Small surveying and construction research teams want to bring the building data onto the site floor. They need a mobile robot base that drives to a planned spot indoors, carries a light tool or instrument, and is then measured in place. We build each one to order for a single customer.

The customer's total station does the measuring, from its own tripod. It follows a 360° prism (58 mm across, 54 mm high, 3/8"-16 socket) but cannot tell two prisms apart, so it must never see more than one. Position and heading are both needed from one standstill. The robot finds its way by itself, talks to the office software by wireless LAN, and works with an attendant who holds a radio stop.

Floors are dusty and often already finished. The robot must turn on the spot and move sideways without scuffing them. Wheels will hit door frames and pallets.

We are a workshop for special machinery with one machinist and one fitter. We cannot weld aluminium, and three robots a year pay for no dies.

| Target | Limit |
|---|---|
| Volume | 3 a year |
| Selling price | about €40,000 |
| Width and length | 850 mm at most (doorways) |
| Height in use | 1,000 mm at most |
| Mass without payload | 40 kg (two people lift it) |
| Payload on top | 10 kg |
| Person leaning on the top | 750 N, no lasting bend |
| Forward speed | at least 0.4 m/s |
| Sill; ramp | 10 mm; 10% |
| Knock on one wheel, at axle height | 1,500 N |
| Running time | 2 h at a mean of 150 W |
| Measured points per standstill | at least 2, 400 mm apart, from any side |
| Change to the next point | 5 s at most |
| Repeat of a point | 0.5 mm |
| Emergency stops | ISO 13850, at least 600 mm above the floor |

# The design

**What the site does to the robot**

1. *Load cases.* My mass budget is 46 kg, so with payload the robot weighs 56 × 9.81 = 549 N, or 137 N a wheel. The frame has no springs. On an uneven floor two diagonal wheels can carry everything, 275 N each. A 10% ramp asks for 55 N plus about 16 N of rolling drag.

**Turning without marking the floor**

2. *Four steered and driven wheels.* Two driven wheels with castors can't move sideways. Wheels with slanted rollers can, but grit gets into the rollers. Four steered wheels go any way on plain tyres.

3. *The tyre stands 50 mm beside its steering axis.* A tyre under the axis would twist on the spot and scuff. Here the wheel's radius is also 50 mm, and mitre gears of 1:1 drive the axle from a shaft on the steering axis. With the drive motor held, the wheel rolls round the axis by itself. Only the tread's 14 mm width still scrubs a little; a trial on finished floors must show whether it marks.

4. *The drive motor stands above, fixed to the frame.* A motor in the wheel needs a cable across the steering joint, which limits turning or costs a slip ring. A shaft down the hollow steering shaft needs neither. The motor gives 2 N m at the wheel, so four give 4 × 2 / 0.05 = 160 N against 71 N on the ramp. At 100 rpm the speed is 0.52 m/s. Brakes of 3 N m hold 240 N.

**Steering that survives a door frame**

5. *Motor and gears.* A 10 mm sill pushes back with 0.75 of the wheel load: 275 × 0.75 × 0.05 = 10.3 N m. The motor's head peaks at 6.2 N m, and gears of 30 and 60 teeth double that to 12.

6. *A slip clutch.* The 1,500 N knock on a 50 mm lever is 75 N m. The gear head bears 8, or 16 at the steering shaft, so a rigid drive would break. A disc spring of 2.9 kN presses the gear between two bronze plates: 2 × 0.1 × 2,900 × 0.022 = 12.8 N m. Shims set the slip at 12.5 to 14 N m, and the head sees 7 at most. The encoder reads the steering shaft, so a slip loses no angle.

7. *Bearings.* Two double-row 3004 bearings sit 30 mm apart. The knock acts 120 mm below the upper one, so the lower one takes 1,500 × 120 / 30 = 6.0 kN, against a static rating of 9.6. At the axle, the 3001 takes 1,500 × 78 / 51 = 2.3 kN against 3.75.

8. *Materials.* The steering shaft is 7075 to save mass, and the axle and steering gears are 42CrMo4. Housings are 6061, milled or turned. Each module hangs on a 6.35 mm plate of 6061 between two rails, so it comes off whole.

**Several points, one visible**

9. *Four prisms that hide.* One prism gives no heading. Moving one prism between points means 400 mm of precise travel. Four prisms that sink into towers need only 50 mm each. The towers stand 470 mm apart. From any side at least the two nearer ones are clear, and others often serve as a check.

10. *Stepped heights.* The towers are 405, 355, 305 and 255 mm high, so a point's measured height says which prism it is. The price is that a tall tower can mask a lower prism behind it.

11. *The lift.* A stepper with a T8 × 2 screw moves a carriage on a 12 mm rail. The shallow thread holds the prism without a brake. The raised carriage stops against a fixed post, which sets the height. Current is limited so that the lift stalls at 80 N, to spare a finger. One lift design serves all towers; masts, shells and covers differ in length.

**Seeing out between frame and deck**

12. *One scanner in a 67 mm gap.* A scanner on top would be masked by the towers, and a second one costs too much at this price. One scanner, 55 mm high, looks forward under the deck. The deck's front corners therefore have no posts. The deck rests on two posts behind the scanner, two on the side rails and two at the rear corners. A 38.1 × 15.9 × 2 mm tube of 6061-T6, bonded underneath, carries its front.

13. *The frame.* We can't weld aluminium, and a welding jig would not pay for three robots. Slotted 30 mm profile of the light series is sawn and joined with bought brackets. The floor carries electrics and the battery but no wheel load, so I make it only 1.52 mm thick.

**Power and stopping**

14. *Battery.* A pack of 25.6 V × 18 Ah = 461 Wh lasts about 3 h at 150 W. It hangs under the floor, which keeps the mass low. Its tray's underside is 94 mm above the ground.

15. *Stops.* Two mushroom buttons, the radio stop and a watchdog open two contactors and apply the brakes. A hold-to-run button releases the brakes so that a stopped robot can be pushed.

16. *Cables.* Every motor, encoder and switch is fixed to the frame or a mast, so no cable crosses a joint. Tower cables run under the deck, above the scanner's plane.

**Making three a year**

- Profile, tube and angle: sawn, drilled, tapped.
- Sheet: laser-cut and folded, with an inside radius of one thickness. Threads are clinch nuts.
- Housings: milled or turned, with each bore cut from its own face. Paired bearing seats are turned in one chucking.
- Shafts, axle covers, lid rings and spacers: turned. Steering gears: hobbed.
- Treads: urethane, cast onto the rim in a simple two-part mould.
- Bought: gear motors, bearings, mitre gears, guides, prisms, scanner, brackets and electrical units, except the lift board, which we make.

**Assembly and service**

1. Slide slot nuts into the profiles, then join frame and floor.
2. Build each swivel, set its clutch with a torque wrench, and slide it into its bearings. Add encoder, locknut, motor and wheel.
3. Screw the four modules under the rails.
4. Fit electrics and scanner. Hang the battery tray on loosened screws and slide it 11 mm.
5. Build lifts and towers on the deck, and screw the ring round each prism last. Then bolt the deck to its six posts.
6. Plug in the tower cables, fit the panels, calibrate steering zeros and survey each raised prism with the tool in place.

For service, four screws free a module once its leads are unplugged. With the gear cover, drive motor, bell, coupling and locknut off, the swivel comes out by hand.

**Check against the brief**

- Width and length: met without the bumper, 753 mm over the deck and 748 over the panel screws, of 850.
- Height: met, 865 mm of 1,000 with the tallest prism raised.
- Mass: missed. Frame 8, panels and floor 3, deck 5.5, towers and lifts 7, modules 13.5, battery 4.5 and electrics 4.5 make about 46 kg. Deck and towers lift off as a second load of 12.5 kg, leaving 33.5. For this the leads of the stop and brake release buttons have plugs in line; the prisms are then surveyed again. The bumper will add more. Either the excess comes out or the buyer agrees to two loads; no answer is in yet.
- Payload: to be tested. The drives are sized for 10 kg, but I estimate that 100 N on a front corner moves the tallest tower's top by 1.5 mm. Load first, then measure. The prisms must therefore be surveyed with the tool in place.
- Leaning person: to be tested. I estimate 190 MPa in the tube at a front corner. 6063-T6 typically yields at 215 but is guaranteed for only 170, so the tube is 6061-T6, guaranteed 240. With the tyres turned inward, the lean would also tip the robot: 750 × 0.146 = 110 N m against 451 × 0.23 = 104. The controller therefore never turns them more than 90° from pointing away from the robot's middle, even on the move: 750 × 0.132 = 99 against 451 × 0.245 = 110. That still gives every direction of travel. It needs the centre of mass within 25 mm of the middle, still to be worked out; at 40 kg the robot would tip, 96 against 99, and need a wider stance. A lean on a tower must be calculated too.
- Speed and ramp: met, 0.52 m/s against 0.4, and 160 N against 71, or 80 N if only two wheels grip.
- Sill: to be tested. The steering holds, with 10.3 of 12 N m, but climbing depends on grip and run-up. The drive housings clear the floor by 23 mm.
- Knock: to be tested as a whole. Bearings and gear head stay within their ratings, and the module plate is estimated at 180 MPa against 240.
- Running time: met, about 3 h; 2 h take 300 of the 461 Wh.
- Points: met, two or more from any side, 470 mm apart against 400.
- Change of point: met, 2 s down and 2 s up, 4 of 5 s.
- Repeat of 0.5 mm: to be tested.
- One prism visible: missed at close range, and to be tested. Lowered glass lies only 0.5 mm below the lid's top, and past the cap the view from the hole's edge to a corner of the glass is open for up to 27.8 mm. Over a bare lid, a station 0.8 m above it would see the glass's edge within 42 m. A ring 11 mm high round each hole brings that down to 0.8 × 27.8 / 11.5 = 1.9 m. The lowest lid lies 150 mm below the tallest and sees a steeper view, 0.95 × 27.8 / 11.5 = 2.3 m, so the tripod must stand at least 2.5 m away. This stays open until the customer agrees, or a longer stroke sinks the glass deeper. Three screws free the ring, to let a spanner reach the prism's rod.
- Stops: height met, 769 and 669 mm against 600; the rest of ISO 13850 is to be tested, and its yellow ground behind each button isn't in the model yet. With both at the rear, the front would rely on the radio stop, so one sits in the front left tower's front wall and the other in the rear right tower's rear wall.
- Price and volume: not costed; parts and hours must be added up first. Stock profile, one scanner, one lift design and no slip rings serve the price, and no piece that we make needs a die.
- Dust: a lip seal and felt guard the gears, but the open gap lets it reach the electrics, which need a cover.
- Navigation and wireless LAN: scanner, computer and router are drawn; their software isn't shown and needs trials on site.
- Safety limit: missed. The scanner sees one plane about 350 mm up, and only ahead. Other ways the robot creeps at 0.1 m/s. It does not meet ISO 3691-4 and needs its attendant. It must get a pressure-sensitive bumper low down all round, and sensors for stairs and floor openings, all on the safety relay. Still to be worked out are the bumper's crush against the stopping distance, its holders between the swinging wheels and the 850 mm limit, and how far ahead of the wheels the sensors must look.

**Open points**

- The model that follows lacks the bumper, the sensors for stairs and floor openings, the electrics' cover and the stop buttons' yellow ground.
- Its release waits for all of these, and for the buyer's answers on the mass and the tripod's distance.

design.py (build123d, millimetres) builds the pieces and their assembly, and ends with product, the parts list, where each made piece names the folder of its shop programs. Its other words: bodies: what moves as one, the first standing still; joins: how the copies of a body hold; joints: a tree, each at 0 in the pose drawn; stops: copies that meet at the end of a range; couples: gears, screws, belts and cables; rolls: how it runs on the floor; cables: drawn only; order: each copy with the way it comes from, and how far; show: about six seconds of the product at work; along: threaded on before the wire is fixed; carries: the load of its use; yearly: how many are made in a year; spec: the ratings, loads, sizes and flows of such a product; drives: what moves each axis; tools: tool points with their payload. Part 1 of 4:

FILE: design.py
"""BIM-linked autonomous mobile robot: four steered and driven wheels, and four towers that each hide a survey prism."""

import math
from functools import cache

from build123d import *


# ---------------------------------------------------------------- stock, fits and fasteners
THIN, FLOOR_SHEET, THICK, DECK_SHEET, PLATE = 1.21, 1.52, 2.28, 3.04, 6.35  # sheet gauges; every inside bend radius is one thickness
EDGE = 0.4  # chamfer on turned and bored edges
PLAY = 0.03  # comes off a spigot that pilots in a bore
SEAT_GRIP, JOURNAL_GRIP = 0.015, 0.005  # interference of a bearing's pressed outer ring (N7) and inner ring (k5)
JOURNAL_SLIP = 0.005  # comes off a journal whose ring slides on (h5); an outer ring that slides has a bore of its own size (H7)
POINT = 140  # drill point
PITCH = {3: 0.5, 4: 0.7, 5: 0.8, 6: 1, 8: 1.25, 20: 1, 22: 1}
CORE = {3: 2.5, 4: 3.3, 5: 4.2, 6: 5, 8: 6.8}
CLEAR = {3: 3.4, 4: 4.5, 5: 5.5, 6: 6.6, 8: 9}
SUNK = {3: 6.72, 4: 8.96}  # ISO 10642 heads
CLINCH_NUT = {3: (4.2, 6.3, 1.5), 4: (5.4, 7.9, 2), 5: (6.4, 8.7, 2)}  # hole, outside and height; every thread in sheet is such a nut
SPRING_GRIP = 0.04  # a coiled pin presses on its hole
GROMMET_HOLE, GROMMET_BORE = 20, 14
BEARINGS = {"3004": (20, 42, 16), "608": (8, 22, 7), "3001": (12, 28, 12), "6900": (10, 22, 6)}  # ISO 15: bore, outside, width
JOURNAL = {name: bore + JOURNAL_GRIP for name, (bore, _, _) in BEARINGS.items()}
SEAT = {name: outside - SEAT_GRIP for name, (_, outside, _) in BEARINGS.items()}
SLIDING_SEAT = {name: outside for name, (_, outside, _) in BEARINGS.items()}

# ---------------------------------------------------------------- frame
PROFILE = 30  # 30 x 30 profile of the light series, with slot 8 and a core for M8
SLOT, SLOT_LIP, SLOT_ROOM, SLOT_SHOULDER, SLOT_DEPTH, SLOT_FLOOR = 8.2, 1.8, 16.5, 5.75, 9.2, 9.6
PROFILE_CORNER, VOID, VOID_CORNER, VOID_AT = 2, 4.2, 0.8, 11.6
CORE_THREAD, KEY_HOLE = 20, 7  # depth of M8 in a post's end, and the way for its hexagon key
FRAME, FRAME_HEIGHT = 740, 170
RAIL = FRAME - 2 * PROFILE
LINE = (FRAME - PROFILE) / 2  # centre line of rails and corner posts
FRAME_Z = 160
FLOOR_Z = FRAME_Z - FLOOR_SHEET
FRAME_TOP = FRAME_Z + FRAME_HEIGHT
GAP = 67  # the scanner looks out between frame and deck
DECK_Z = FRAME_TOP + GAP
DECK_TOP = DECK_Z + DECK_SHEET
CROSS_X = 205  # cross rails that carry the floor
POST_RAIL = 2 * CROSS_X - PROFILE
DECK_POST_X, DECK_POST_Y, SIDE_POST_Y = 40, -240, 100
BRACKET, BRACKET_WIDTH, BRACKET_LEG, BRACKET_CHEEK, BRACKET_HOLE = 28, 26, 4, 5, 18
BRACKET_TAB, BRACKET_TAB_AT = (4, 8, 1.5), 6  # a tab on each leg squares the bracket in the slot
PANEL_SCREW, PANEL_GAP = 11, 0.5  # from post and rail
OPENING = FRAME_HEIGHT - 2 * PROFILE
PANEL_Y = LINE + BRACKET_WIDTH / 2
PANEL_HOLES = [(sx * (RAIL / 2 - PANEL_SCREW), sz * (OPENING / 2 - PANEL_SCREW)) for sx in (-1, 1) for sz in (-1, 1)]
CONTROL_HOLE, CONTROL_NOTCH, CONTROL_DEPTH, CONTROL_THREAD = 22.5, (3.2, 13), 40, 14  # IEC 60947-5-1 mounting hole; width and reach of its key notch
CONTROL_PITCH, CONTROL_PLATE, CONTROL_WINDOW = (50, 40), (104, 158), (96, 80)  # the plate spans the rear rails' inner faces, so that no knob stands proud
CONTROLS = {name: (sx * CONTROL_PITCH[0] / 2, sz * CONTROL_PITCH[1] / 2) for name, sx, sz in (("Reset button", 1, 1), ("Main switch", -1, 1), ("Charging socket", 0, -1))}  # as seen from behind
CONTROL_SCREWS = [(sx * (CONTROL_PLATE[0] / 2 - 12), sz * (FRAME_HEIGHT - PROFILE) / 2) for sx in (-1, 1) for sz in (-1, 1)]
FLOOR, FLOOR_SCREW_SPAN, FLOOR_BY_TRAY = 728, 120, 68
DECK_WIDTH, DECK_LIP, LIP_CORNER = 753, 26, 3
STIFFENER, STIFFENER_LEG, STIFFENER_WALL = 600, 19.05, 3.175
BEAM, BEAM_WIDTH, BEAM_HEIGHT, BEAM_WALL = 730, 38.1, 15.875, 2  # a tube on the deck posts carries the front masts and the deck's front corners
BEAM_SLEEVE, BEAM_SLEEVE_HOLE, BEAM_ACCESS = 12.5, 12.7, 15  # sleeves keep the posts' screws from crushing it; the masts' screws pass its lower wall
BEAM_Z = DECK_Z - BEAM_HEIGHT
DECK_POST = BEAM_Z - FRAME_Z - PROFILE
TRAY_LENGTH, TRAY_WIDTH, TRAY_DEPTH, TRAY_FLANGE = 676, 76, 64, 19
TRAY_HOLES = [(x, sy * (TRAY_WIDTH / 2 + 11)) for x in (-285, -95, 95, 285) for sy in (-1, 1)]
TRAY_KEYHOLE, TRAY_SLIDE = 10.5, 11  # the tray hangs on its loosened screws until it is slid that far to the right
RELIEF = 1  # between the end of a bend and the next bend's zone
BATTERY, BATTERY_PAD, BATTERY_PAD_X = (669, 72, 57.5), (60, 50, 7.5), 200  # the foam pads are squeezed by 30%
BATTERY_SOCKET, BATTERY_SOCKET_X = (22, 10, 20), -280  # stands up through a window that the floor has on the left only, so the pack fits one way round
CORNERS = [(-1, -1), (1, -1), (1, 1), (-1, 1)]  # front left, front right, rear right, rear left

# ---------------------------------------------------------------- wheel module; heights are from the ground, +y points to the robot's middle
STEER_AT, STEER_RANGE = 280, 90  # each way from pointing outward; with the tyres farther in, a person leaning on the deck could tip the robot
WHEEL_D, WHEEL_WIDTH, TREAD = 100, 14, 4
TREAD_KEY = (6, 1)  # width and depth of the groove that keeps the tread on the rim
AXLE_Z = WHEEL_D / 2
OFFSET = WHEEL_D / 2  # with mitre gears, an offset of one radius lets the wheel roll round the steering axis
WHEEL_WEB = (49, 55)  # along the axle, from the steering axis
WHEEL_DISH, WHEEL_DRAFT = 82, 2
WHEEL_HOLE, WHEEL_HOLE_CIRCLE, WHEEL_SCREW_CIRCLE, WHEEL_HOLES = 17.5, 55, 24, 6
WHEEL_TURN = 126
HUB_D, HUB_FROM, HUB_PILOT, HUB_PILOT_HEIGHT = 32, 42, 14, 2
HOUSING_LENGTH, HOUSING_WIDTH, HOUSING_Z, HOUSING_TOP, HOUSING_CHAMFER = 64, 55, 23, 104, 4
HOUSING_NOTCH, HOUSING_NOTCH_PITCH = (6.35, 4, 3), 42  # height, reach and depth of two notches in each rear edge
HOUSING_BORE, SPIGOT_BORE_END = 34, 8.5  # the upright bore ends that far above the axle
COVER_D, COVER_FLANGE, COVER_CIRCLE, COVER_THREAD = 48, 3, 41, 7
COVER_NOSE, SEAL_AT = (30, 2), 30  # diameter and height of the front cover's nose, against which the seal ends
SEAL, SEAL_GRIP, AXLE_BEARING_AT = (15, 24, 5), (0.8, 0.2), 17  # DIN 3760 seal; its lip and its coat are squeezed
MITRE_MODULE, MITRE_TEETH, MITRE_TOE, PIN = 1.5, 20, 0.68, 3
MITRE_FRONT, MITRE_BACK, MITRE_PIN_AT, MITRE_MOUNT, MITRE_HUB = 11.5, 17, 20.5, 25, 18  # from the cone's apex
CLIP_GROOVE, AXLE_CLIP_D, BORE_CLIP_D = 1.1, 11.5, 23  # DIN 471 and DIN 472 grooves
NECK_D = 55  # the pinion passes it, so a steering motor is changed with the swivel in place
SPIGOT_Z, DRIVE_BEARING_Z, PASSAGE, RING_RECESS = 73, (76, 104), 10, 18
DRIVE_COLLAR, DRIVE_SPACER_BORE = 11, 19
GEAR_MODULE, GEAR_TEETH, PINION_TEETH, BACKLASH = 1, 60, 30, 0.08
PINION_Y = GEAR_MODULE * (GEAR_TEETH + PINION_TEETH) / 2
NECK_TOP, NECK_CIRCLE, NECK_THREAD, NECK_COUNTERBORE = 116, 43, 11, (9, 4.4)  # four sunk screws hold the drive housing under the neck
# The gear drives the shaft through a slip clutch: a disc spring presses its web between two bronze plates with 2.9 kN, at a radius of 22, in grease.
# Shims set it to slip at 12.5 to 14 N m, just over the drive's peak, so a knock on the wheel swings the swivel and gives the gear head 7 N m at most. The encoder reads the shaft, and keeps the angle.
CLUTCH_D, CLUTCH_PLATE, CLUTCH_FLATS, CLUTCH_PLAY, CLUTCH_SHAFT = 51, 1.52, 26, 0.2, 25  # two flats on the gear's pilot carry the plates round
DISC_SPRING, DISC_SPRING_FREE, DISC_SPRING_FITTED = (50, 25.4, 2), 3.4, 2.85  # DIN 2093 B 50
CLUTCH_WASHER, CLUTCH_CLIP = (35, 2), (23.9, 29.5, 1.2)  # DIN 988 ring with its shims; groove, outside and thickness of a DIN 471 circlip
GEAR_Z, GEAR_WIDTH, GEAR_WEB, GEAR_RECESS, GEAR_PILOT = NECK_TOP + CLUTCH_PLATE, 7, 3, CLUTCH_D + 1, 30
DISC_SPRING_Z = GEAR_Z + GEAR_WEB + CLUTCH_PLATE
CLUTCH_CLIP_Z = DISC_SPRING_Z + DISC_SPRING_FITTED + CLUTCH_WASHER[1]
DOWEL, DOWEL_LENGTH, NECK_DOWEL, DOWEL_DEPTH, DOWEL_SLIP = 4, 24, 18, 8, 4.1  # fast in the steering shaft, the short one clocks the housing
PINION_Z, PINION_WIDTH, PINION_HUB, PINION_HEIGHT, PINION_RECESS = 117, 8, 15, 13.5, (13, 1)
PINION_KEY, PINION_KEY_LENGTH, PINION_KEY_SEAT, PINION_KEY_TOP = 3, 12, 2.2, 5.4  # DIN 6885 key 3 x 3 x 12; floors of the keyways in shaft and hub, from the axis
PULLER_THREAD, PULLER_CIRCLE = 3, 19  # two threads in the pinion take a puller
MOTOR_SHAFT, KEY, KEY_LENGTH = 8, 2, 8  # DIN 6885 key 2 x 2 x 8
KEY_SEAT, KEY_TOP = 2.8, 5  # floors of the keyways in shaft and hub, from the axis
CASE_WIDTH, CASE_FRONT, CASE_BACK, CASE_Z, CASE_TOP, CASE_CORNER = 80, -35, 70, 114, 133, 2
CASE_HEIGHT = CASE_TOP - CASE_Z
CASE_POCKET, GEAR_POCKET, PINION_POCKET, CASE_BORE, CASE_SEAT, PINION_BORE = 12, 65, 36, 37, 1.5, 17
CASE_HOLES = [(sx * 32, y) for sx in (-1, 1) for y in (CASE_FRONT + 8, CASE_BACK - 8)]
GREASE_HOLES, GREASE_THREAD = [(s * 18, -27) for s in (-1, 1)], 7.5  # two cap screws on the case plug the holes over the gear's teeth
CASE_HOLLOW, CASE_HOLLOWS = (18, 16), [(s * 29, 42) for s in (-1, 1)]  # diameter, depth and places of two pockets that lighten the case
GEAR_COVER_HOLE, NECK_SEAL, NECK_SEAL_GRIP = NECK_D + 1.5, (GEAR_POCKET - 1, 1.5), 1.2  # outside and thickness of the oiled felt that wipes the neck
RAIL_X, PLATE_Z = LINE - STEER_AT, FRAME_Z - PLATE  # the module's plate spans side rail and cross rail
PLATE_WIDTH, PLATE_Y, PLATE_WAIST, PLATE_PLAY = 166, (-40, 74), (124, 56), 0.3  # it pilots in a notch of the floor
PLATE_HOLES = [(math.copysign(RAIL_X, x), y) for x, y in CASE_HOLES]
PLATE_SCREWS = {5: CASE_HOLES, 6: PLATE_HOLES}
SPACER_D, SPACER_HEIGHT = 10, PLATE_Z - CASE_TOP
TUBE_D, TUBE_Z, TUBE_TOP, TUBE_LIP, TUBE_CIRCLE, TUBE_THREAD = 56, CASE_TOP - CASE_SEAT, 184, 32, 49, 12
# A knock of 1500 N at the axle puts 6.0 kN on the lower 3004 (static rating 9.6 kN), 2.3 kN on the axle's 3001 (3.75 kN) and 0.8 kN on its 6900 (1.25 kN).
END_PLAY, BEARING_SPAN, BEARING_SPACER = 0.2, 30, (25.4, 20.2)
STEER_BEARING_Z = (TUBE_Z + END_PLAY, TUBE_Z + END_PLAY + BEARING_SPAN)
UPPER_3004_TOP = STEER_BEARING_Z[1] + BEARINGS["3004"][2]
ENCODER_D, ENCODER_HEIGHT, ENCODER_CIRCLE, ENCODER_ROTOR = 46, 7, 38, 26
ENCODER_LEAD, ENCODER_LEAD_Z = (5, 30), TUBE_TOP + ENCODER_HEIGHT / 2  # diameter and reach of the lead's moulded sleeve
TAB_WASHER_Z = TUBE_TOP + ENCODER_HEIGHT + 0.5
TAB_WASHER, TAB_WASHER_TABS, TAB_WIDTH, TAB_TIP = (26, 36, 1), 11, 3.8, 8.5  # MB4: ring, outside and thickness; its inner tab ends that far from the axis
LOCKNUT_Z = TAB_WASHER_Z + TAB_WASHER[2]  # it stands free above housing and encoder for a hook spanner, and clamps the inner rings through the encoder's hub
TAB_SLOT, TAB_SLOT_FLOOR, TAB_SLOT_Z = 4, 8.3, UPPER_3004_TOP + 4  # one slot in the shaft keys the tab washer and the encoder's hub
SHAFT_THREAD, SHAFT_THREAD_Z, SHAFT_RELIEF, SHAFT_TOP = 20, TAB_WASHER_Z - 1, (18.5, 2), 200  # M20 x 1 for a KM4 locknut
BELL_D, BELL_BORE, BELL_Z, BELL_TOP, BELL_ROOF, BELL_SCREW_Z, BELL_SCREWS = 52, 48, 176, 234, 5, 181, range(45, 360, 90)
BELL_SLOT, BELL_KEY_HOLE = 6.35, (10, 223)  # a slot, open to the rim, passes over the encoder's lead; diameter and height of the way to the coupling's screw
BELL_HOLES = [(180, *BELL_KEY_HOLE)] + [(angle, CLEAR[3], BELL_SCREW_Z) for angle in BELL_SCREWS]
COUPLING_D, COUPLING_Z, COUPLING_LENGTH = 25, 201, 26  # each hub is one key long
DRIVE_SHAFT_TOP = COUPLING_Z + KEY_LENGTH
DRIVE_MOTOR_D, DRIVE_MOTOR_LENGTHS, DRIVE_MOTOR_PILOT, DRIVE_MOTOR_CIRCLE = 42, (42, 27, 22, 8), 25, 35  # lengths of gear head, flat motor, brake and encoder
DRIVE_SOCKET = (0, DRIVE_MOTOR_D / 2, sum(DRIVE_MOTOR_LENGTHS[:3]))  # beside the encoder, so that the lead stays low
BRAKE_SOCKET, BRAKE_SOCKET_Z = (8, 6, 8), sum(DRIVE_MOTOR_LENGTHS[:2]) + DRIVE_MOTOR_LENGTHS[2] / 2
STEER_MOTOR_D, STEER_MOTOR_LENGTHS, STEER_MOTOR_PILOT, STEER_MOTOR_CIRCLE = 32, (43, 50, 10), 20, 26
MOTOR_PILOT_HEIGHT, MOTOR_SOCKET = 2, (14, 10, 8)  # a keyed socket sits on each encoder
PLATE_OPENINGS = ((TUBE_D + 0.5, 0), (STEER_MOTOR_D + 2, PINION_Y))  # diameter and y, round the bearing housing and the steering motor

# ---------------------------------------------------------------- towers and prism lifts; lift heights are from the raised carriage's top
TOWER, TOWER_AT, TOWER_HEIGHTS = 130, 235, (405, 355, 305, 255)
INSIDE = TOWER / 2 - THIN
FOOT, FOOT_SCREW_X, FOOT_SCREW_Y, FOOT_NOTCH = 18, 53, 75, (4, 4.5)
FOOT_HOLES = [(sx * FOOT_SCREW_X, sy * FOOT_SCREW_Y) for sx in (-1, 1) for sy in (-1, 1)]
FOOT_STRIP = (122, 16.5)  # clamps a foot flange right up to its bend
TOWER_SCREW = 9  # from the top and from the deck
LID_SCREWS = [(-1, -45), (-1, 45), (1, 0)]  # side and y; the two in the left wall keep the lid from tilting
COVER_RETURN, COVER_GAP = 16, 0.4
LID_HOLE, LID_TAB, LID_TAB_WIDTH, LID_WIDE = 64, 18, 116, (-56, 48)
LID_RING, LID_RING_FLANGE, LID_RING_CIRCLE = (68, 11), (84, 2), 76  # outside and height of the ring round the hole, and of its flange
LID_TONGUE, TIE_SCREW = (24, 76), 66  # the lid's left tab runs on down to the mast and is screwed to it, which centres the lid's hole on the prism
BUTTON_TOWERS = (*TOWER_HEIGHTS[::2], TOWER_HEIGHTS[3])  # they carry two stop buttons, over 600 high (ISO 13850), and the brake release, under the hand that pushes the robot
BUTTON_WALLS = dict(zip(BUTTON_TOWERS, (-1, 1, 1)))  # -1 is the front wall, 1 the rear wall
BUTTON_X, BUTTON_DROP, BUTTON_TAB = -34, 36, (44, 54)  # the lid's rear tab backs a button in the rear wall, and a plate the one in the front wall
STROKE, LIFT_BELOW_TOP, PRISM_ABOVE_TOP = 50, 66, 6
LIFTED = (True, False, False, False)
MAST_X, MAST_SHORTER, TOWER_CABLES = THICK - INSIDE + PROFILE / 2, 55, (-44, 36)
FOOT_TAB, FOOT_TAB_WIDTH, FOOT_TAB_ROOT = 20, 100, 14
FOOT_DOWEL, FOOT_DOWEL_X = 8, MAST_X + 12  # the dowel stands in the mast's slot
WEB_X = MAST_X + PROFILE / 2
WEB_Y, WEB_TOP, SHELF_Z, SHELF_END = (-16, 52), 14, -116, 24
LIFT_PINS, LIFT_PIN_PROUD, LIFT_PIN_HOLE = (-22, -72), 2, 4.2  # two dowels in the mast set the lift's height and lean
GUIDE_RAIL, GUIDE_RAIL_TOP, GUIDE_PITCH = (12, 8, 90), -2, 25  # MGN12 rail, tapped from below
GUIDE_BLOCK, GUIDE_HEIGHT, GUIDE_HOLES = (27, 10, 34.7), 13, (20, 15)  # MGN12C block
GUIDE_SCREWS = [GUIDE_RAIL_TOP - GUIDE_RAIL[2] / 2 + GUIDE_PITCH * (n - 1.5) for n in range(4)]
CARRIAGE_X, CARRIAGE_Y, CARRIAGE_HEIGHT = (WEB_X + THICK + GUIDE_HEIGHT, 13), (-15, 41), 44
ARM_Y, ARM_HEIGHT, CARRIAGE_HEAD, CARRIAGE_WALL, CARRIAGE_COUNTERBORE = 15, 14, 21, 7, 6  # the carriage's arm carries the lead nut
CARRIAGE_HOLES = [(sy * GUIDE_HOLES[0] / 2, -CARRIAGE_HEIGHT / 2 + sz * GUIDE_HOLES[1] / 2) for sy in (-1, 1) for sz in (-1, 1)]
LEAD_Y, LEAD_D, LEAD, LEAD_LENGTH = 28, 8, 2, 130
NUT_BORE, NUT_FLANGE, NUT_CIRCLE, NUT_THREAD = 10.5, (22, 3.5), 16, 6
STEPPER, STEPPER_LENGTH, STEPPER_HOLES, STEPPER_PILOT, STEPPER_THREAD = 42, 34, 31, 22, 4.5  # NEMA 17
STOP_D, STOP_LENGTH = 12, 19.5
STOPS_Z = (STOP_D / 2, -CARRIAGE_HEIGHT - STROKE - STOP_D / 2)
SWITCH_Z, SWITCH_LENGTH, SWITCH_GAP = (-2, -ARM_HEIGHT - STROKE + 2), 30, 1
SWITCH_SLOT, SWITCH_SETTING, MOTOR_SETTING = 8.5, 3, 1  # each can be set so far each way in its slots
ROD_D, ROD_LENGTH, ROD_HEX, ROD_COLLAR, ROD_FOOT = 12, LIFT_BELOW_TOP + PRISM_ABOVE_TOP, 19.05, 6, 11
STUD_D, STUD_PITCH, STUD_LENGTH = 9.525, 25.4 / 16, 13  # 3/8"-16 UNC prism stud
ROD_RELIEFS = ((6.2, 2), (7.4, 3))  # diameter and width behind each thread
PRISM_D, PRISM_BASE, PRISM_EDGE, PRISM_CAP = 58, 10, 41, 10
PRISM_GLASS = PRISM_EDGE * math.sqrt(2 / 3)  # six corner cubes make the sides of an octahedron
SMALL_CAP_D, SMALL_CAP, SMALL_CAP_CIRCLE = 46, 12, 26

# ---------------------------------------------------------------- sensors and electrics
SCANNER_Y, SCANNER, SCANNER_PLATE = -305, 50, (88, 68, 2)
SCANNER_LEVELS = (17, 36, 47, 55)  # tops of base, window, band and lid
SCANNER_HOLES = [(-35, -27), (35, -27), (0, 29.5)]
SCANNER_SHELF, SCANNER_LEG, SCANNER_BOLT = 104, 40, 24
LEVEL_D, LEVEL_HEIGHT, LEVEL_FLANGE, LEVEL_CIRCLE = 31, 13, (45, 2), 38
ROUTER, ROUTER_Y = (200, 110, 34), 280
ROUTER_HOLES, ROUTER_CABLES = 120, 355
EAR, EAR_HOLE, TERMINAL = 3, 7, 4  # fixing ears and terminal strips of the units on the floor
UNITS = {  # size and place on the floor
    "Computer": ((160, 110, 45), (-65, 127)),
    "Motion controller": ((90, 60, 22), (100, 125)),
    "Fuse block": ((120, 48, 30), (100, 0)),
    "Main fuse": ((70, 24, 26), (-140, 0)),
    "Brake chopper": ((60, 80, 30), (-140, -135)),
}
DRIVER, DRIVER_Y = (72, 104, 26), 150
DIN_RAIL, DIN_Y, DIN_HOLES, DIN_UNIT = (325, 35, 7.5), 240, (-135, 0, 135), (90, 50)  # EN 60715 rail; length and height of what clips on it
DIN_WIDTH = {"End clamp": 9.5, "Radio stop": 35, "Safety relay": 45, "Contactor": 45, "Inrush limiter": 22.5, "Brake driver": 22.5, "Fuse terminals": 25, "Converter": 52}
DIN_ROW = ("End clamp", "Radio stop", "Safety relay", "Contactor", "Contactor", "Inrush limiter", "Brake driver", "Fuse terminals", "Converter", "End clamp")  # from left to right
DIN_GAP, END_CLAMP = 0.5, (55, 23)
BOARD, BOARD_Y, BOARD_STANDOFF = (170, 110, 1.6), -135, 10
BOARD_HOLES = [(x, sy * (BOARD[1] / 2 - 5)) for x in (-BOARD[0] / 2 + 5, 0, BOARD[0] / 2 - 5) for sy in (-1, 1)]
MOTOR_PLUGS = [(-54 + 36 * k, -46) for k in range(4)]
SWITCH_PLUGS = [(x, 46) for x in (-64, -48, -32, -16, 16, 32, 48, 64)]
POWER_PLUG, USB_PLUG = (-75, 14), (85, 12)
CLIP_BASE, CLIP_RING, CLIP_DROP = (20, 20, 2), (14, 17, 6), 21  # holders that keep the towers' cables above the scanner's plane
CLIP_SHARES = ((0.6,), (0.6,), (0.35, 0.75), (0.35, 0.75))  # of each run from the lift board to a tower

UP = (Align.CENTER, Align.CENTER, Align.MIN)
DOWN = (Align.CENTER, Align.CENTER, Align.MAX)


def circle_of(diameter, count, start=0):
    """Evenly spaced places on a pitch circle."""
    return [(diameter / 2 * math.cos(a), diameter / 2 * math.sin(a)) for a in (math.radians(start + 360 * n / count) for n in range(count))]


def fixing_holes(size, at=(0, 0)):
    return [(at[0], at[1] + s * (size[1] / 2 + EAR_HOLE)) for s in (-1, 1)]


def in_modules(points):
    """Points of one wheel module, at all four corners of the floor."""
    return [(sx * STEER_AT - sy * x, sy * (STEER_AT - y)) for sx, sy in CORNERS for x, y in points]


def in_towers(points):
    """Points of one tower, at all four corners of the deck."""
    return [(sx * TOWER_AT + x, sy * TOWER_AT + y) for sx, sy in CORNERS for x, y in points]


COVER_SCREWS, NECK_SCREWS, TUBE_SCREWS = (circle_of(d, 4, 45) for d in (COVER_CIRCLE, NECK_CIRCLE, TUBE_CIRCLE))
DRIVE_MOTOR_SCREWS, STEER_MOTOR_SCREWS = (circle_of(d, 4, 45) for d in (DRIVE_MOTOR_CIRCLE, STEER_MOTOR_CIRCLE))
WHEEL_SCREWS, ENCODER_SCREWS = circle_of(WHEEL_SCREW_CIRCLE, WHEEL_HOLES, 180 / WHEEL_HOLES), circle_of(ENCODER_CIRCLE, 2, 90)
LEVEL_SCREWS, SMALL_CAP_SCREWS = circle_of(LEVEL_CIRCLE, 3, 30), circle_of(SMALL_CAP_CIRCLE, 2, 30)
LID_RING_SCREWS = circle_of(LID_RING_CIRCLE, 3, 30)
FLOOR_POST_HOLES = [(sx * LINE, sy * LINE) for sx, sy in CORNERS]
DECK_POSTS = [(s * DECK_POST_X, DECK_POST_Y) for s in (-1, 1)]
FLOOR_BY_PLATE = STEER_AT - PLATE_Y[1] - 15  # the floor is screwed to the cross rails beside each notch
FLOOR_HOLES_X = [(sx * FLOOR_SCREW_SPAN, sy * LINE) for sx, sy in CORNERS] + [(s * FLOOR_SCREW_SPAN, DECK_POST_Y) for s in (-1, 1)]
FLOOR_HOLES_Y = [(sx * x, sy * y) for sx, sy in CORNERS for x, y in ((LINE, FLOOR_BY_TRAY), (CROSS_X, FLOOR_BY_TRAY), (CROSS_X, FLOOR_BY_PLATE))]
FLOOR_WINDOWS = [((x - 20, y - 20), at) for (x, y, _), at in [UNITS["Computer"], UNITS["Motion controller"], *[(DRIVER, p) for p in in_modules([(0, DRIVER_Y)])]]]  # each is closed by its unit
FLOOR_WINDOWS += [((100, 50), (x, 0)) for x in (BATTERY_SOCKET_X, -30)]  # over the battery
UNIT_HOLES = [p for size, at in UNITS.values() for p in fixing_holes(size, at)] + in_modules(fixing_holes(DRIVER, (0, DRIVER_Y)))
FLOOR_NUTS = {3: [(x, BOARD_Y + y) for x, y in BOARD_HOLES], 4: UNIT_HOLES + [(x, DIN_Y) for x in DIN_HOLES], 5: TRAY_HOLES}
DECK_BOLTS = DECK_POSTS + [(s * LINE, y) for y in (SIDE_POST_Y, LINE) for s in (-1, 1)]
STIFFENER_Y = TOWER_AT + FOOT_SCREW_Y  # under the rear towers' rear feet
STIFFENER_FEET = [p for p in in_towers(FOOT_HOLES) if p[1] == STIFFENER_Y]
DECK_FEET = [p for p in in_towers(FOOT_HOLES) if p not in STIFFENER_FEET]
MAST_FEET, MAST_DOWELS = in_towers([(MAST_X, 0)]), in_towers([(FOOT_DOWEL_X, 0)])
DECK_NUTS = {3: LEVEL_SCREWS, 4: DECK_FEET}
DECK_GROMMETS = in_towers([TOWER_CABLES]) + [(0, ROUTER_CABLES)]
ROUTER_SCREWS = [(s * ROUTER_HOLES / 2, ROUTER_Y) for s in (-1, 1)]
DECK_HOLES = {
    CLEAR[8]: DECK_BOLTS + MAST_FEET,
    CLEAR[4]: STIFFENER_FEET + ROUTER_SCREWS,
    GROMMET_HOLE: DECK_GROMMETS,
}
STIFFENER_HOLES = [x for x, _ in STIFFENER_FEET]
BEAM_TOP_HOLES = {BEAM_SLEEVE_HOLE: DECK_POSTS, CLEAR[8]: MAST_FEET[:2] + MAST_DOWELS[:2]}
BEAM_LOWER_HOLES = {CLEAR[8]: DECK_POSTS, BEAM_ACCESS: MAST_FEET[:2]}


def stepped(start, *steps, bore=False):
    """Corners (diameter, z) of a turned outline that begins at z = start; each step is (diameter, end). Proud edges are chamfered, and a mere change of fit tapers."""
    sign, points = (-1 if bore else 1), []
    for n, (d, end) in enumerate(steps):
        start += 1 if n and abs(d - steps[n - 1][0]) < 0.1 else 0
        before, after = (k not in range(len(steps)) or sign * (d - steps[k][0]) > 2 * EDGE for k in (n - 1, n + 1))
        points += [(d - 2 * sign * EDGE, start), (d, start + EDGE)] if before else [(d, start)]
        points += [(d, end - EDGE), (d - 2 * sign * EDGE, end)] if after else [(d, end)]
        start = end
    return points


# Outlines of the turned pieces. What turns about the axle is measured from the steering axis, the prism rod from the carriage's top, the rest from the ground.
FACE = HOUSING_LENGTH / 2
AXLE_SHOULDER = AXLE_BEARING_AT + BEARINGS["3001"][2]
AXLE_END = -MITRE_MOUNT - BEARINGS["6900"][2]
AXLE_OUTSIDE = stepped(AXLE_END, (JOURNAL["6900"], -MITRE_FRONT), (JOURNAL["3001"], AXLE_SHOULDER), (SEAL[0], HUB_FROM), (HUB_D, WHEEL_WEB[0]), (HUB_PILOT - PLAY, WHEEL_WEB[0] + HUB_PILOT_HEIGHT))
AXLE_GROOVE = (AXLE_CLIP_D, AXLE_BEARING_AT - CLIP_GROOVE, AXLE_BEARING_AT)
NOSE_END = FACE + COVER_FLANGE + COVER_NOSE[1]
FRONT_COVER_OUTSIDE = stepped(AXLE_BEARING_AT, (HOUSING_BORE - PLAY, FACE), (COVER_D, FACE + COVER_FLANGE), (COVER_NOSE[0], NOSE_END))
# Both rings of the 3001 are pressed, so it is ordered with C3 clearance; the tail bearing floats.
FRONT_COVER_INSIDE = stepped(AXLE_BEARING_AT, (SEAT["3001"], AXLE_SHOULDER), (SEAL[1], SEAL_AT + SEAL[2]), (SEAL[0] + 2, NOSE_END), bore=True)
REAR_COVER_OUTSIDE = stepped(MITRE_MOUNT, (HOUSING_BORE - PLAY, FACE), (COVER_D, FACE + COVER_FLANGE))
REAR_COVER_INSIDE = stepped(MITRE_MOUNT, (SLIDING_SEAT["6900"], END_PLAY - AXLE_END), (RING_RECESS, FACE + 0.5), bore=True)[:-2] + [(RING_RECESS, FACE + 0.5)]
WHEEL_FACES = (OFFSET - WHEEL_WIDTH / 2, OFFSET + WHEEL_WIDTH / 2)
RIM = WHEEL_D - 2 * TREAD
WHEEL_OUTSIDE = [(RIM, WHEEL_FACES[0]), (RIM, WHEEL_FACES[1])]
WHEEL_GROOVE = (RIM - 2 * TREAD_KEY[1], OFFSET - TREAD_KEY[0] / 2, OFFSET + TREAD_KEY[0] / 2)
WHEEL_BACK = [(WHEEL_DISH + WHEEL_DRAFT, WHEEL_FACES[0]), (WHEEL_DISH, WHEEL_WEB[0]), (HUB_PILOT + 2 * EDGE, WHEEL_WEB[0]), (HUB_PILOT, WHEEL_WEB[0] + EDGE), (HUB_PILOT, WHEEL_WEB[0] + HUB_PILOT_HEIGHT + 0.5)]
WHEEL_FRONT = [(WHEEL_DISH + WHEEL_DRAFT, WHEEL_FACES[1]), (WHEEL_DISH, WHEEL_WEB[1])]
UPPER_608_TOP = DRIVE_BEARING_Z[1] + BEARINGS["608"][2]
STEERING_SHAFT_OUTSIDE = stepped(SPIGOT_Z, (HOUSING_BORE - PLAY, HOUSING_TOP), (NECK_D, NECK_TOP), (GEAR_PILOT - PLAY, DISC_SPRING_Z + 0.2), (CLUTCH_SHAFT - PLAY, STEER_BEARING_Z[0]), (SHAFT_THREAD - JOURNAL_SLIP, SHAFT_TOP))
RECESS_TOP = UPPER_608_TOP + 1.5  # clears the inner ring
# The 608s are pressed on their shaft and slide into this seat by hand; the upper one takes the gear's thrust, and the lower one floats over the circlip.
STEERING_SHAFT_SEAT = stepped(SPIGOT_Z, (SLIDING_SEAT["608"], UPPER_608_TOP), (RING_RECESS, RECESS_TOP), bore=True)[:-2] + [(RING_RECESS, RECESS_TOP)]
BORE_CLIP_Z = DRIVE_BEARING_Z[0] - END_PLAY - CLIP_GROOVE
STEERING_SHAFT_INSIDE = STEERING_SHAFT_SEAT + [(PASSAGE, RECESS_TOP), (PASSAGE, SHAFT_TOP - EDGE), (PASSAGE + 2 * EDGE, SHAFT_TOP)]
STEERING_SHAFT_GROOVES = (
    (BORE_CLIP_D, BORE_CLIP_Z, BORE_CLIP_Z + CLIP_GROOVE),
    (CLUTCH_CLIP[0], CLUTCH_CLIP_Z - 0.1, CLUTCH_CLIP_Z + CLUTCH_CLIP[2]),
    (SHAFT_RELIEF[0], SHAFT_THREAD_Z - SHAFT_RELIEF[1], SHAFT_THREAD_Z),
)
DRIVE_SHAFT_OUTSIDE = stepped(AXLE_Z + MITRE_FRONT, (JOURNAL["608"], DRIVE_BEARING_Z[0] + BEARINGS["608"][2]), (DRIVE_COLLAR, DRIVE_BEARING_Z[1]), (JOURNAL["608"], UPPER_608_TOP), (MOTOR_SHAFT - 0.02, DRIVE_SHAFT_TOP))
TUBE_OUTSIDE = stepped(TUBE_Z, (TUBE_D - PLAY, FRAME_Z), (BELL_D, BELL_Z), (BELL_BORE - PLAY, TUBE_TOP))
# The upper 3004 is pressed home by its outer ring, and the lower one floats. Both inner rings slide on the shaft, so the swivel comes out by hand once the locknut is off.
TUBE_INSIDE = stepped(TUBE_Z, (SLIDING_SEAT["3004"], STEER_BEARING_Z[1] - 1), (SEAT["3004"], UPPER_3004_TOP), (TUBE_LIP, TUBE_TOP), bore=True)
BELL_OUTSIDE = stepped(BELL_Z, (BELL_D, BELL_TOP))
BELL_INSIDE = stepped(BELL_Z, (BELL_BORE, BELL_TOP - BELL_ROOF), (DRIVE_MOTOR_PILOT, BELL_TOP), bore=True)
ROD_OUTSIDE = stepped(-ROD_FOOT, (8, 0), (ROD_D, ROD_LENGTH - ROD_COLLAR), (25, ROD_LENGTH), (STUD_D, ROD_LENGTH + STUD_LENGTH))
ROD_GROOVES = ((ROD_RELIEFS[0][0], -ROD_RELIEFS[0][1], 0), (ROD_RELIEFS[1][0], ROD_LENGTH, ROD_LENGTH + ROD_RELIEFS[1][1]))


# ================================================================ sketches and cutters that several pieces use
def outline(points, plane=Plane.XY):
    with BuildSketch(plane) as sketch:
        with BuildLine():
            Polyline(points, close=True)
        make_face()
    return sketch.sketch


def half_section(outside, inside=None):
    """The face that is revolved about z; corners are (diameter, z), and without an inside it is solid."""
    inside = inside or [(0, outside[0][1]), (0, outside[-1][1])]
    return outline([(d / 2, z) for d, z in [*outside, *inside[::-1]]], Plane.XZ)


def band(d0, d1, z0, z1):
    return half_section([(d1, z0), (d1, z1)], [(d0, z0), (d0, z1)])


def folded(points, thickness, plane):
    """The section of a folded sheet, from the corners of its middle line."""
    with BuildSketch(plane) as sketch:
        with BuildLine():
            FilletPolyline(points, radius=1.5 * thickness)
        trace(line_width=thickness)
    return sketch.sketch


def control_hole():
    """With its key notch toward +y."""
    with BuildSketch() as hole:
        Circle(CONTROL_HOLE / 2)
        Rectangle(*CONTROL_NOTCH, align=(Align.CENTER, Align.MIN))
    return hole.sketch


def keyhole():
    """Origin where the screw sits when it is tight; its head comes in at -x."""
    with BuildSketch() as hole:
        with Locations((-TRAY_SLIDE / 2, 0)):
            SlotCenterToCenter(TRAY_SLIDE, CLEAR[6])
        with Locations((-TRAY_SLIDE, 0)):
            Circle(TRAY_KEYHOLE / 2)
    return hole.sketch


def drilled_depth(size, depth):
    """A blind thread is drilled three pitches deeper than it is tapped."""
    return depth + 3 * PITCH[size]


def point_of(d):
    return d / 2 / math.tan(math.radians(POINT / 2))


@cache
def tapped(size, depth):
    """A blind metric thread down from the origin, with its drilled end."""
    deep = drilled_depth(size, depth)
    with BuildPart() as hole:
        revolve(outline([(0, 0), (size / 2, 0), (size / 2, -depth), (CORE[size] / 2, -depth), (CORE[size] / 2, -deep), (0, -deep - point_of(CORE[size]))], Plane.XZ), Axis.Z)
    return hole.part


def profile_corners():
    """Corners of the slotted profile; a third number is a corner's radius."""
    half = PROFILE / 2
    flank = [(SLOT_FLOOR / 2, half - SLOT_DEPTH), (SLOT_ROOM / 2, half - SLOT_SHOULDER), (SLOT_ROOM / 2, half - SLOT_LIP), (SLOT / 2, half - SLOT_LIP), (SLOT / 2, half)]
    side, corners = [(half, half, PROFILE_CORNER), *flank[::-1], *[(-u, v) for u, v in flank]], []
    for _ in range(4):
        corners += side
        side = [(-p[1], p[0], *p[2:]) for p in side]
    return corners


PROFILE_VOIDS = [(sx * VOID_AT, sy * VOID_AT) for sx, sy in CORNERS]


def profile_section(plane):
    with BuildSketch(plane) as sketch:
        Polygon([p[:2] for p in profile_corners()], align=None)
        fillet([v for v in sketch.vertices() if abs(v.X) + abs(v.Y) > PROFILE - 0.1], PROFILE_CORNER)
        Circle(CORE[8] / 2, mode=Mode.SUBTRACT)
        with Locations(PROFILE_VOIDS):
            RectangleRounded(VOID, VOID, VOID_CORNER, mode=Mode.SUBTRACT)
    return sketch.sketch


def spur_teeth(teeth, plane):
    """Involute teeth of 20 degrees, the first on +x."""
    pitch = GEAR_MODULE * teeth / 2
    base, root, tip = pitch * math.cos(math.radians(20)), pitch - 1.25 * GEAR_MODULE, pitch + GEAR_MODULE
    involute = lambda r: math.tan(a := math.acos(min(base / r, 1))) - a
    half = lambda r: (math.pi * GEAR_MODULE / 2 - BACKLASH) / (2 * pitch) + involute(pitch) - involute(r)
    with BuildSketch(plane) as sketch:
        with BuildLine():
            for n in range(teeth):
                at = lambda r, side, n=n: (r * math.cos(a := 2 * math.pi * n / teeth + side * half(r)), r * math.sin(a))
                ThreePointArc(at(root, -1), at(pitch, -1), at(tip, -1))
                Line(at(tip, -1), at(tip, 1))
                ThreePointArc(at(tip, 1), at(pitch, 1), at(root, 1))
                Line(at(root, 1), at(root, -1, n + 1))
        make_face()
    return sketch.sketch


# ================================================================ frame
def profile_along_x(length, holes=(), d=None):
    with BuildPart() as rail:
        extrude(profile_section(Plane.YZ), length / 2, both=True)
        for x in holes:
            with Locations((x, 0, 0)):
                Hole(d / 2)
    return rail.part


def profile_along_z(length, both_ends):
    with BuildPart() as post:
        extrude(profile_section(Plane.XY), length)
        with Locations((0, 0, 0), *[(0, 0, length - CORE_THREAD)] * both_ends):
            Cylinder(4, CORE_THREAD, align=UP, mode=Mode.SUBTRACT)
    return post.part


def make_rail():
    return profile_along_x(RAIL)


def make_side_top_rail():
    """The head of the side post's screw lies in the top slot, and a key reaches it through the hole."""
    return profile_along_x(RAIL, [SIDE_POST_Y], KEY_HOLE)


def make_post_rail():
    """The heads of the deck posts' screws lie in the top slot, and a key reaches them through the floor and the holes."""
    return profile_along_x(POST_RAIL, [x for x, _ in DECK_POSTS], KEY_HOLE)


def make_front_post():
    return profile_along_z(FRAME_HEIGHT, False)


def make_rear_post():
    return profile_along_z(FRAME_HEIGHT + GAP, True)


def make_deck_post():
    return profile_along_z(DECK_POST, True)


def make_side_post():
    return profile_along_z(GAP, True)


def make_side_panel():
    with BuildPart() as panel:
        with BuildSketch():
            RectangleRounded(RAIL - 2 * PANEL_GAP, OPENING - 2 * PANEL_GAP, 1)
            with Locations(PANEL_HOLES):
                Circle(CLEAR[5] / 2, mode=Mode.SUBTRACT)
        extrude(amount=THIN)
    return panel.part


def make_rear_panel():
    with BuildPart() as panel:
        add(make_side_panel())
        with BuildSketch():
            RectangleRounded(*CONTROL_WINDOW, 8)
        extrude(amount=THIN, mode=Mode.SUBTRACT)
    return panel.part


def make_control_plate():
    with BuildPart() as plate:
        with BuildSketch():
            RectangleRounded(*CONTROL_PLATE, 3)
            with Locations(CONTROL_SCREWS):
                Circle(CLEAR[6] / 2, mode=Mode.SUBTRACT)
            with Locations(list(CONTROLS.values())):
                add(control_hole(), mode=Mode.SUBTRACT)
        extrude(amount=THICK)
    return plate.part


FLOOR_HOLES = {CLEAR[8]: FLOOR_POST_HOLES + DECK_POSTS, CLEAR[6]: FLOOR_HOLES_X + FLOOR_HOLES_Y}


def floor_blank():
    with BuildSketch() as blank:
        RectangleRounded(FLOOR, FLOOR, 3)
        for d, places in FLOOR_HOLES.items():
            with Locations(places):
                Circle(d / 2, mode=Mode.SUBTRACT)
        with Locations([(x + math.copysign(PROFILE / 2, x), y) for x, y in in_modules([(0, sum(PLATE_Y) / 2)])]):
            RectangleRounded(PLATE_WIDTH + PROFILE + 2 * PLATE_PLAY, PLATE_Y[1] - PLATE_Y[0] + 2 * PLATE_PLAY, 3, mode=Mode.SUBTRACT)
        for size, at in FLOOR_WINDOWS:
            with Locations(at):
                RectangleRounded(*size, 8, mode=Mode.SUBTRACT)
    return blank.sketch


def make_floor():
    with BuildPart() as floor:
        extrude(floor_blank(), FLOOR_SHEET)
        for size, places in FLOOR_NUTS.items():
            with Locations(places):
                Hole(CLINCH_NUT[size][0] / 2)
    return floor.part


def make_deck():
    x, z, low = (DECK_WIDTH - DECK_SHEET) / 2, DECK_SHEET / 2, DECK_SHEET - DECK_LIP
    with BuildPart() as deck:
        extrude(folded([(-x, low), (-x, z), (x, z), (x, low)], DECK_SHEET, Plane.XZ), FRAME / 2, both=True)
        fillet(deck.edges().filter_by(Axis.X).group_by(Axis.Z)[0], LIP_CORNER)
        for d, places in [*DECK_HOLES.items(), *[(CLINCH_NUT[size][0], places) for size, places in DECK_NUTS.items()], (FOOT_DOWEL, MAST_DOWELS)]:
            with Locations(places):
                Hole(d / 2)
    return deck.part


def make_deck_beam():
    """Origin in the middle of its underside. It is bonded under the deck with epoxy; 750 N on a front corner then stresses it to 190 MPa and the deck's lip to 130."""
    with BuildPart() as beam:
        with BuildSketch(Plane.YZ):
            with Locations((0, BEAM_HEIGHT / 2)):
                Rectangle(BEAM_WIDTH, BEAM_HEIGHT)
                Rectangle(BEAM_WIDTH - 2 * BEAM_WALL, BEAM_HEIGHT - 2 * BEAM_WALL, mode=Mode.SUBTRACT)
        extrude(amount=BEAM / 2, both=True)
        for z, holes in ((BEAM_HEIGHT, BEAM_TOP_HOLES), (0, BEAM_LOWER_HOLES)):
            for d, places in holes.items():
                with Locations([(x, y - DECK_POST_Y, z) for x, y in places]):
                    Hole(d / 2, BEAM_HEIGHT / 2)
    return beam.part


def make_deck_stiffener():
    leg, wall = STIFFENER_LEG, STIFFENER_WALL
    with BuildPart() as angle:
        extrude(outline([(0, 0), (leg, 0), (leg, wall), (wall, wall), (wall, leg), (0, leg)], Plane.YZ), STIFFENER / 2, both=True)
        with Locations([(x, (leg + wall) / 2, 0) for x in STIFFENER_HOLES]):
            Hole(CLINCH_NUT[4][0] / 2)
    return angle.part


TRAY_WALL = TRAY_LENGTH / 2 - 2 * THIN - RELIEF  # half the length of the long walls
TRAY_END = TRAY_WIDTH / 2 - 2 * THIN - RELIEF  # half the width of an end wall at its bend


def make_battery_tray():
    x, y, top = (TRAY_LENGTH - THIN) / 2, (TRAY_WIDTH - THIN) / 2, TRAY_DEPTH - THIN / 2
    rim = TRAY_WIDTH / 2 + TRAY_FLANGE
    with BuildPart() as tray:
        extrude(folded([(-rim, top), (-y, top), (-y, THIN / 2), (y, THIN / 2), (y, top), (rim, top)], THIN, Plane.YZ), TRAY_WALL, both=True)
        extrude(folded([(-x, TRAY_DEPTH - 1), (-x, THIN / 2), (x, THIN / 2), (x, TRAY_DEPTH - 1)], THIN, Plane.XZ), TRAY_END, both=True)
        with Locations([(s * x, 0, TRAY_DEPTH - 1) for s in (-1, 1)]):
            Box(THIN, TRAY_WIDTH, TRAY_DEPTH - 1 - 2 * THIN - 2 * RELIEF, align=DOWN)
        with BuildSketch(Plane.XY.offset(TRAY_DEPTH)):
            with Locations(TRAY_HOLES):
                add(keyhole())
        extrude(amount=-THIN, mode=Mode.SUBTRACT)
    return tray.part


SCANNER_BACK = DECK_POST_Y - PROFILE / 2 - SCANNER_Y  # from the scanner's middle to the deck posts


def make_scanner_bracket():
    y = SCANNER_BACK - THICK / 2
    with BuildPart() as bracket:
        extrude(folded([(-SCANNER_PLATE[1] / 2, -THICK / 2), (y, -THICK / 2), (y, -SCANNER_LEG)], THICK, Plane.YZ), SCANNER_SHELF / 2, both=True)
        with Locations(SCANNER_HOLES):
            Hole(CLINCH_NUT[4][0] / 2)
        with Locations([Pos(x, y, -SCANNER_BOLT) * Rot(90, 0, 0) for x, _ in DECK_POSTS]):
            Hole(CLEAR[6] / 2, THICK)
    return bracket.part


# ================================================================ wheel module
HOUSING_NOTCHES = [(sy * HOUSING_WIDTH / 2, (HOUSING_Z + HOUSING_TOP + sz * HOUSING_NOTCH_PITCH) / 2 - AXLE_Z) for sy, sz in CORNERS]

def make_drive_housing():
    """Origin on the axle's line, where the steering axis meets it; the axle runs along x."""
    top = HOUSING_TOP - AXLE_Z
    with BuildPart() as housing:
        with Locations((0, 0, top)):
            Box(HOUSING_LENGTH, HOUSING_WIDTH, HOUSING_TOP - HOUSING_Z, align=DOWN)
        chamfer(housing.edges().filter_by(Axis.Y), HOUSING_CHAMFER)
        bore = stepped(-FACE, (HOUSING_BORE, FACE), bore=True)
        revolve(outline([(-FACE, 0), *[(x, d / 2) for d, x in bore], (FACE, 0)]), Axis.X, mode=Mode.SUBTRACT)
        revolve(half_section([(HOUSING_BORE, SPIGOT_BORE_END), (HOUSING_BORE, top - EDGE), (HOUSING_BORE + 2 * EDGE, top)]), Axis.Z, mode=Mode.SUBTRACT)
        with Locations([Rot(0, 90 * s, 0) * Pos(x, y, FACE) for s in (-1, 1) for x, y in COVER_SCREWS]):
            add(tapped(3, COVER_THREAD), mode=Mode.SUBTRACT)
        with Locations([(x, y, top) for x, y in NECK_SCREWS]):
            add(tapped(4, NECK_THREAD), mode=Mode.SUBTRACT)
        with Locations((0, NECK_CIRCLE / 2, top)):
            Hole(DOWEL_SLIP / 2, DOWEL_DEPTH)
        with BuildSketch(Plane.YZ.offset(-FACE)):
            with Locations(HOUSING_NOTCHES):
                SlotOverall(2 * HOUSING_NOTCH[1], HOUSING_NOTCH[0])
        extrude(amount=HOUSING_NOTCH[2], mode=Mode.SUBTRACT)
    return housing.part


def make_front_cover():
    with BuildPart() as cover:
        revolve(half_section(FRONT_COVER_OUTSIDE, FRONT_COVER_INSIDE), Axis.Z)
        with Locations(COVER_SCREWS):
            Hole(CLEAR[3] / 2, FACE + COVER_FLANGE)
    return cover.part


def make_rear_cover():
    with BuildPart() as cover:
        revolve(half_section(REAR_COVER_OUTSIDE), Axis.Z)
        revolve(half_section(REAR_COVER_INSIDE), Axis.Z, mode=Mode.SUBTRACT)
        with Locations(COVER_SCREWS):
            Hole(CLEAR[3] / 2, FACE + COVER_FLANGE)
    return cover.part


def make_axle():
    """A knock of 1500 N on the wheel stresses its journal to 240 MPa, a third of the yield."""
    with BuildPart() as axle:
        revolve(half_section(AXLE_OUTSIDE), Axis.Z)
        revolve(band(AXLE_GROOVE[0], SEAL[0], *AXLE_GROOVE[1:]), Axis.Z, mode=Mode.SUBTRACT)
        with Locations(WHEEL_SCREWS):
            Hole(4 / 2, WHEEL_WEB[0])
        with Locations(Pos(0, 0, -MITRE_PIN_AT) * Rot(90, 0, 0)):
            Hole(PIN / 2)
    return axle.part


def make_wheel():
    with BuildPart() as wheel:
        revolve(half_section(WHEEL_OUTSIDE), Axis.Z)
        revolve(band(WHEEL_GROOVE[0], WHEEL_D, *WHEEL_GROOVE[1:]), Axis.Z, mode=Mode.SUBTRACT)
        revolve(half_section(WHEEL_BACK), Axis.Z, mode=Mode.SUBTRACT)
        revolve(half_section(WHEEL_FRONT), Axis.Z, mode=Mode.SUBTRACT)
        with Locations((0, 0, WHEEL_WEB[1])):
            with PolarLocations(WHEEL_HOLE_CIRCLE / 2, WHEEL_HOLES):
                Hole(WHEEL_HOLE / 2)
            with Locations(WHEEL_SCREWS):
                Hole(CLEAR[4] / 2)
    return wheel.part


def make_tread():
    with BuildPart() as tread:
        revolve(band(RIM, WHEEL_D, *WHEEL_FACES), Axis.Z)
        fillet(tread.edges().filter_by(GeomType.CIRCLE).group_by(SortBy.RADIUS)[-1], 1.5)
        revolve(band(WHEEL_GROOVE[0], RIM, *WHEEL_GROOVE[1:]), Axis.Z)
    return tread.part


def make_steering_shaft():
    bore_clip, *grooves = STEERING_SHAFT_GROOVES
    with BuildPart() as shaft:
        revolve(half_section(STEERING_SHAFT_OUTSIDE, STEERING_SHAFT_INSIDE), Axis.Z)
        revolve(band(RING_RECESS, *bore_clip), Axis.Z, mode=Mode.SUBTRACT)
        for d, z0, z1 in grooves:
            revolve(band(d, GEAR_PILOT, z0, z1), Axis.Z, mode=Mode.SUBTRACT)
        with Locations((0, 0, NECK_TOP)):
            with PolarLocations(CLUTCH_FLATS / 2, 2):
                Box(GEAR_PILOT - CLUTCH_FLATS, GEAR_PILOT, CLUTCH_CLIP_Z - NECK_TOP, align=(Align.MIN, Align.CENTER, Align.MIN), mode=Mode.SUBTRACT)
            with Locations(NECK_SCREWS):
                CounterBoreHole(CLEAR[4] / 2, NECK_COUNTERBORE[0] / 2, NECK_COUNTERBORE[1])
            with Locations((0, NECK_CIRCLE / 2)):
                Hole(DOWEL / 2)
        with BuildSketch(Plane.YZ.offset(TAB_SLOT_FLOOR)):
            with Locations((0, SHAFT_TOP)):
                SlotCenterToCenter(2 * (SHAFT_TOP - TAB_SLOT_Z), TAB_SLOT, rotation=90)
        extrude(amount=TAB_SLOT, mode=Mode.SUBTRACT)
    return shaft.part


def make_drive_shaft():
    with BuildPart() as shaft:
        revolve(half_section(DRIVE_SHAFT_OUTSIDE), Axis.Z)
        with Locations(Pos(0, 0, AXLE_Z + MITRE_PIN_AT) * Rot(90, 0, 0)):
            Hole(PIN / 2)
        with BuildSketch(Plane.YZ.offset(KEY_SEAT)):
            with Locations((0, DRIVE_SHAFT_TOP)):
                SlotOverall(2 * KEY_LENGTH, KEY, rotation=90)
        extrude(amount=KEY, mode=Mode.SUBTRACT)
    return shaft.part


GEAR_INSIDE = stepped(0, (GEAR_PILOT, GEAR_WEB), (GEAR_RECESS, GEAR_WIDTH), bore=True)


def make_steering_gear():
    """Its web is the clutch's disc; the upper plate and the spring lie in its recess."""
    with BuildPart() as gear:
        extrude(spur_teeth(GEAR_TEETH, Plane.XY), GEAR_WIDTH)
        revolve(half_section(GEAR_INSIDE), Axis.Z, mode=Mode.SUBTRACT)
    return gear.part


def make_clutch_plate():
    with BuildPart() as plate:
        with BuildSketch():
            Circle(CLUTCH_D / 2)
            with BuildSketch(mode=Mode.SUBTRACT):
                Circle(GEAR_PILOT / 2 + CLUTCH_PLAY)
                Rectangle(CLUTCH_FLATS + CLUTCH_PLAY, CLUTCH_D, mode=Mode.INTERSECT)
        extrude(amount=CLUTCH_PLATE)
    return plate.part


PINION_INSIDE = stepped(0, (PINION_RECESS[0], PINION_RECESS[1]), (MOTOR_SHAFT, PINION_HEIGHT), bore=True)
PULLER_HOLES = circle_of(PULLER_CIRCLE, 2, 90)


def make_steering_pinion():
    """Set with retaining compound, which takes up the key's play; alone, the key's flank would bear 100 MPa when the clutch slips."""
    with BuildPart() as pinion:
        extrude(spur_teeth(PINION_TEETH, Plane.XY), PINION_WIDTH)
        Cylinder(PINION_HUB / 2, PINION_HEIGHT, align=UP)
        revolve(half_section(PINION_INSIDE), Axis.Z, mode=Mode.SUBTRACT)
        Box(PINION_KEY_TOP, PINION_KEY, PINION_HEIGHT, align=(Align.MIN, Align.CENTER, Align.MIN), mode=Mode.SUBTRACT)
        with Locations(PULLER_HOLES):
            Hole(PULLER_THREAD / 2)
    return pinion.part


def case_outline():
    with BuildSketch() as sketch:
        with Locations((0, (CASE_FRONT + CASE_BACK) / 2)):
            RectangleRounded(CASE_WIDTH, CASE_BACK - CASE_FRONT, CASE_CORNER)
    return sketch.sketch


def make_steering_case():
    roof = Pos(0, 0, CASE_POCKET) * Rot(180, 0, 0)
    with BuildPart() as case:
        extrude(case_outline(), CASE_HEIGHT)
        for y, pocket, bore, seat, depth in ((0, GEAR_POCKET, CASE_BORE, TUBE_D, CASE_SEAT), (PINION_Y, PINION_POCKET, PINION_BORE, STEER_MOTOR_PILOT, MOTOR_PILOT_HEIGHT + 0.5)):
            with Locations((0, y, 0)):
                Cylinder(pocket / 2, CASE_POCKET, align=UP, mode=Mode.SUBTRACT)
            with Locations((0, y, CASE_HEIGHT)):
                CounterBoreHole(bore / 2, seat / 2, depth)
        with Locations(CASE_HOLLOWS):
            Cylinder(CASE_HOLLOW[0] / 2, CASE_HOLLOW[1], align=UP, mode=Mode.SUBTRACT)
        chamfer([rim.edges()[0] for rim in case.faces().sort_by(Axis.Z)[-1].inner_wires()], EDGE)
        for y, screws, size in ((0, TUBE_SCREWS, 4), (PINION_Y, STEER_MOTOR_SCREWS, 3)):
            with Locations([Pos(u, y + v) * roof for u, v in screws]):
                CounterSinkHole(CLEAR[size] / 2, SUNK[size] / 2, counter_sink_angle=90)
        with Locations(CASE_HOLES):
            Hole(5 / 2)
        with Locations([(x, y, CASE_HEIGHT) for x, y in GREASE_HOLES]):
            add(tapped(4, GREASE_THREAD), mode=Mode.SUBTRACT)
    return case.part


def make_gear_cover():
    """One half, for +x; turned over, it is the other. The halves come off sideways with the swivel in place."""
    with BuildPart() as cover:
        with BuildSketch():
            add(case_outline())
            Circle(GEAR_COVER_HOLE / 2, mode=Mode.SUBTRACT)
            with Locations(CASE_HOLES):
                Circle(CLEAR[5] / 2, mode=Mode.SUBTRACT)
            split(bisect_by=Plane.YZ)
        extrude(amount=THIN)
    return cover.part


def make_neck_seal():
    """Half a felt ring, stuck on each half of the gear cover."""
    with BuildPart() as seal:
        with BuildSketch():
            Circle(NECK_SEAL[0] / 2)
            Circle((NECK_D - NECK_SEAL_GRIP) / 2, mode=Mode.SUBTRACT)
            split(bisect_by=Plane.YZ)
        extrude(amount=NECK_SEAL[1])
    return seal.part
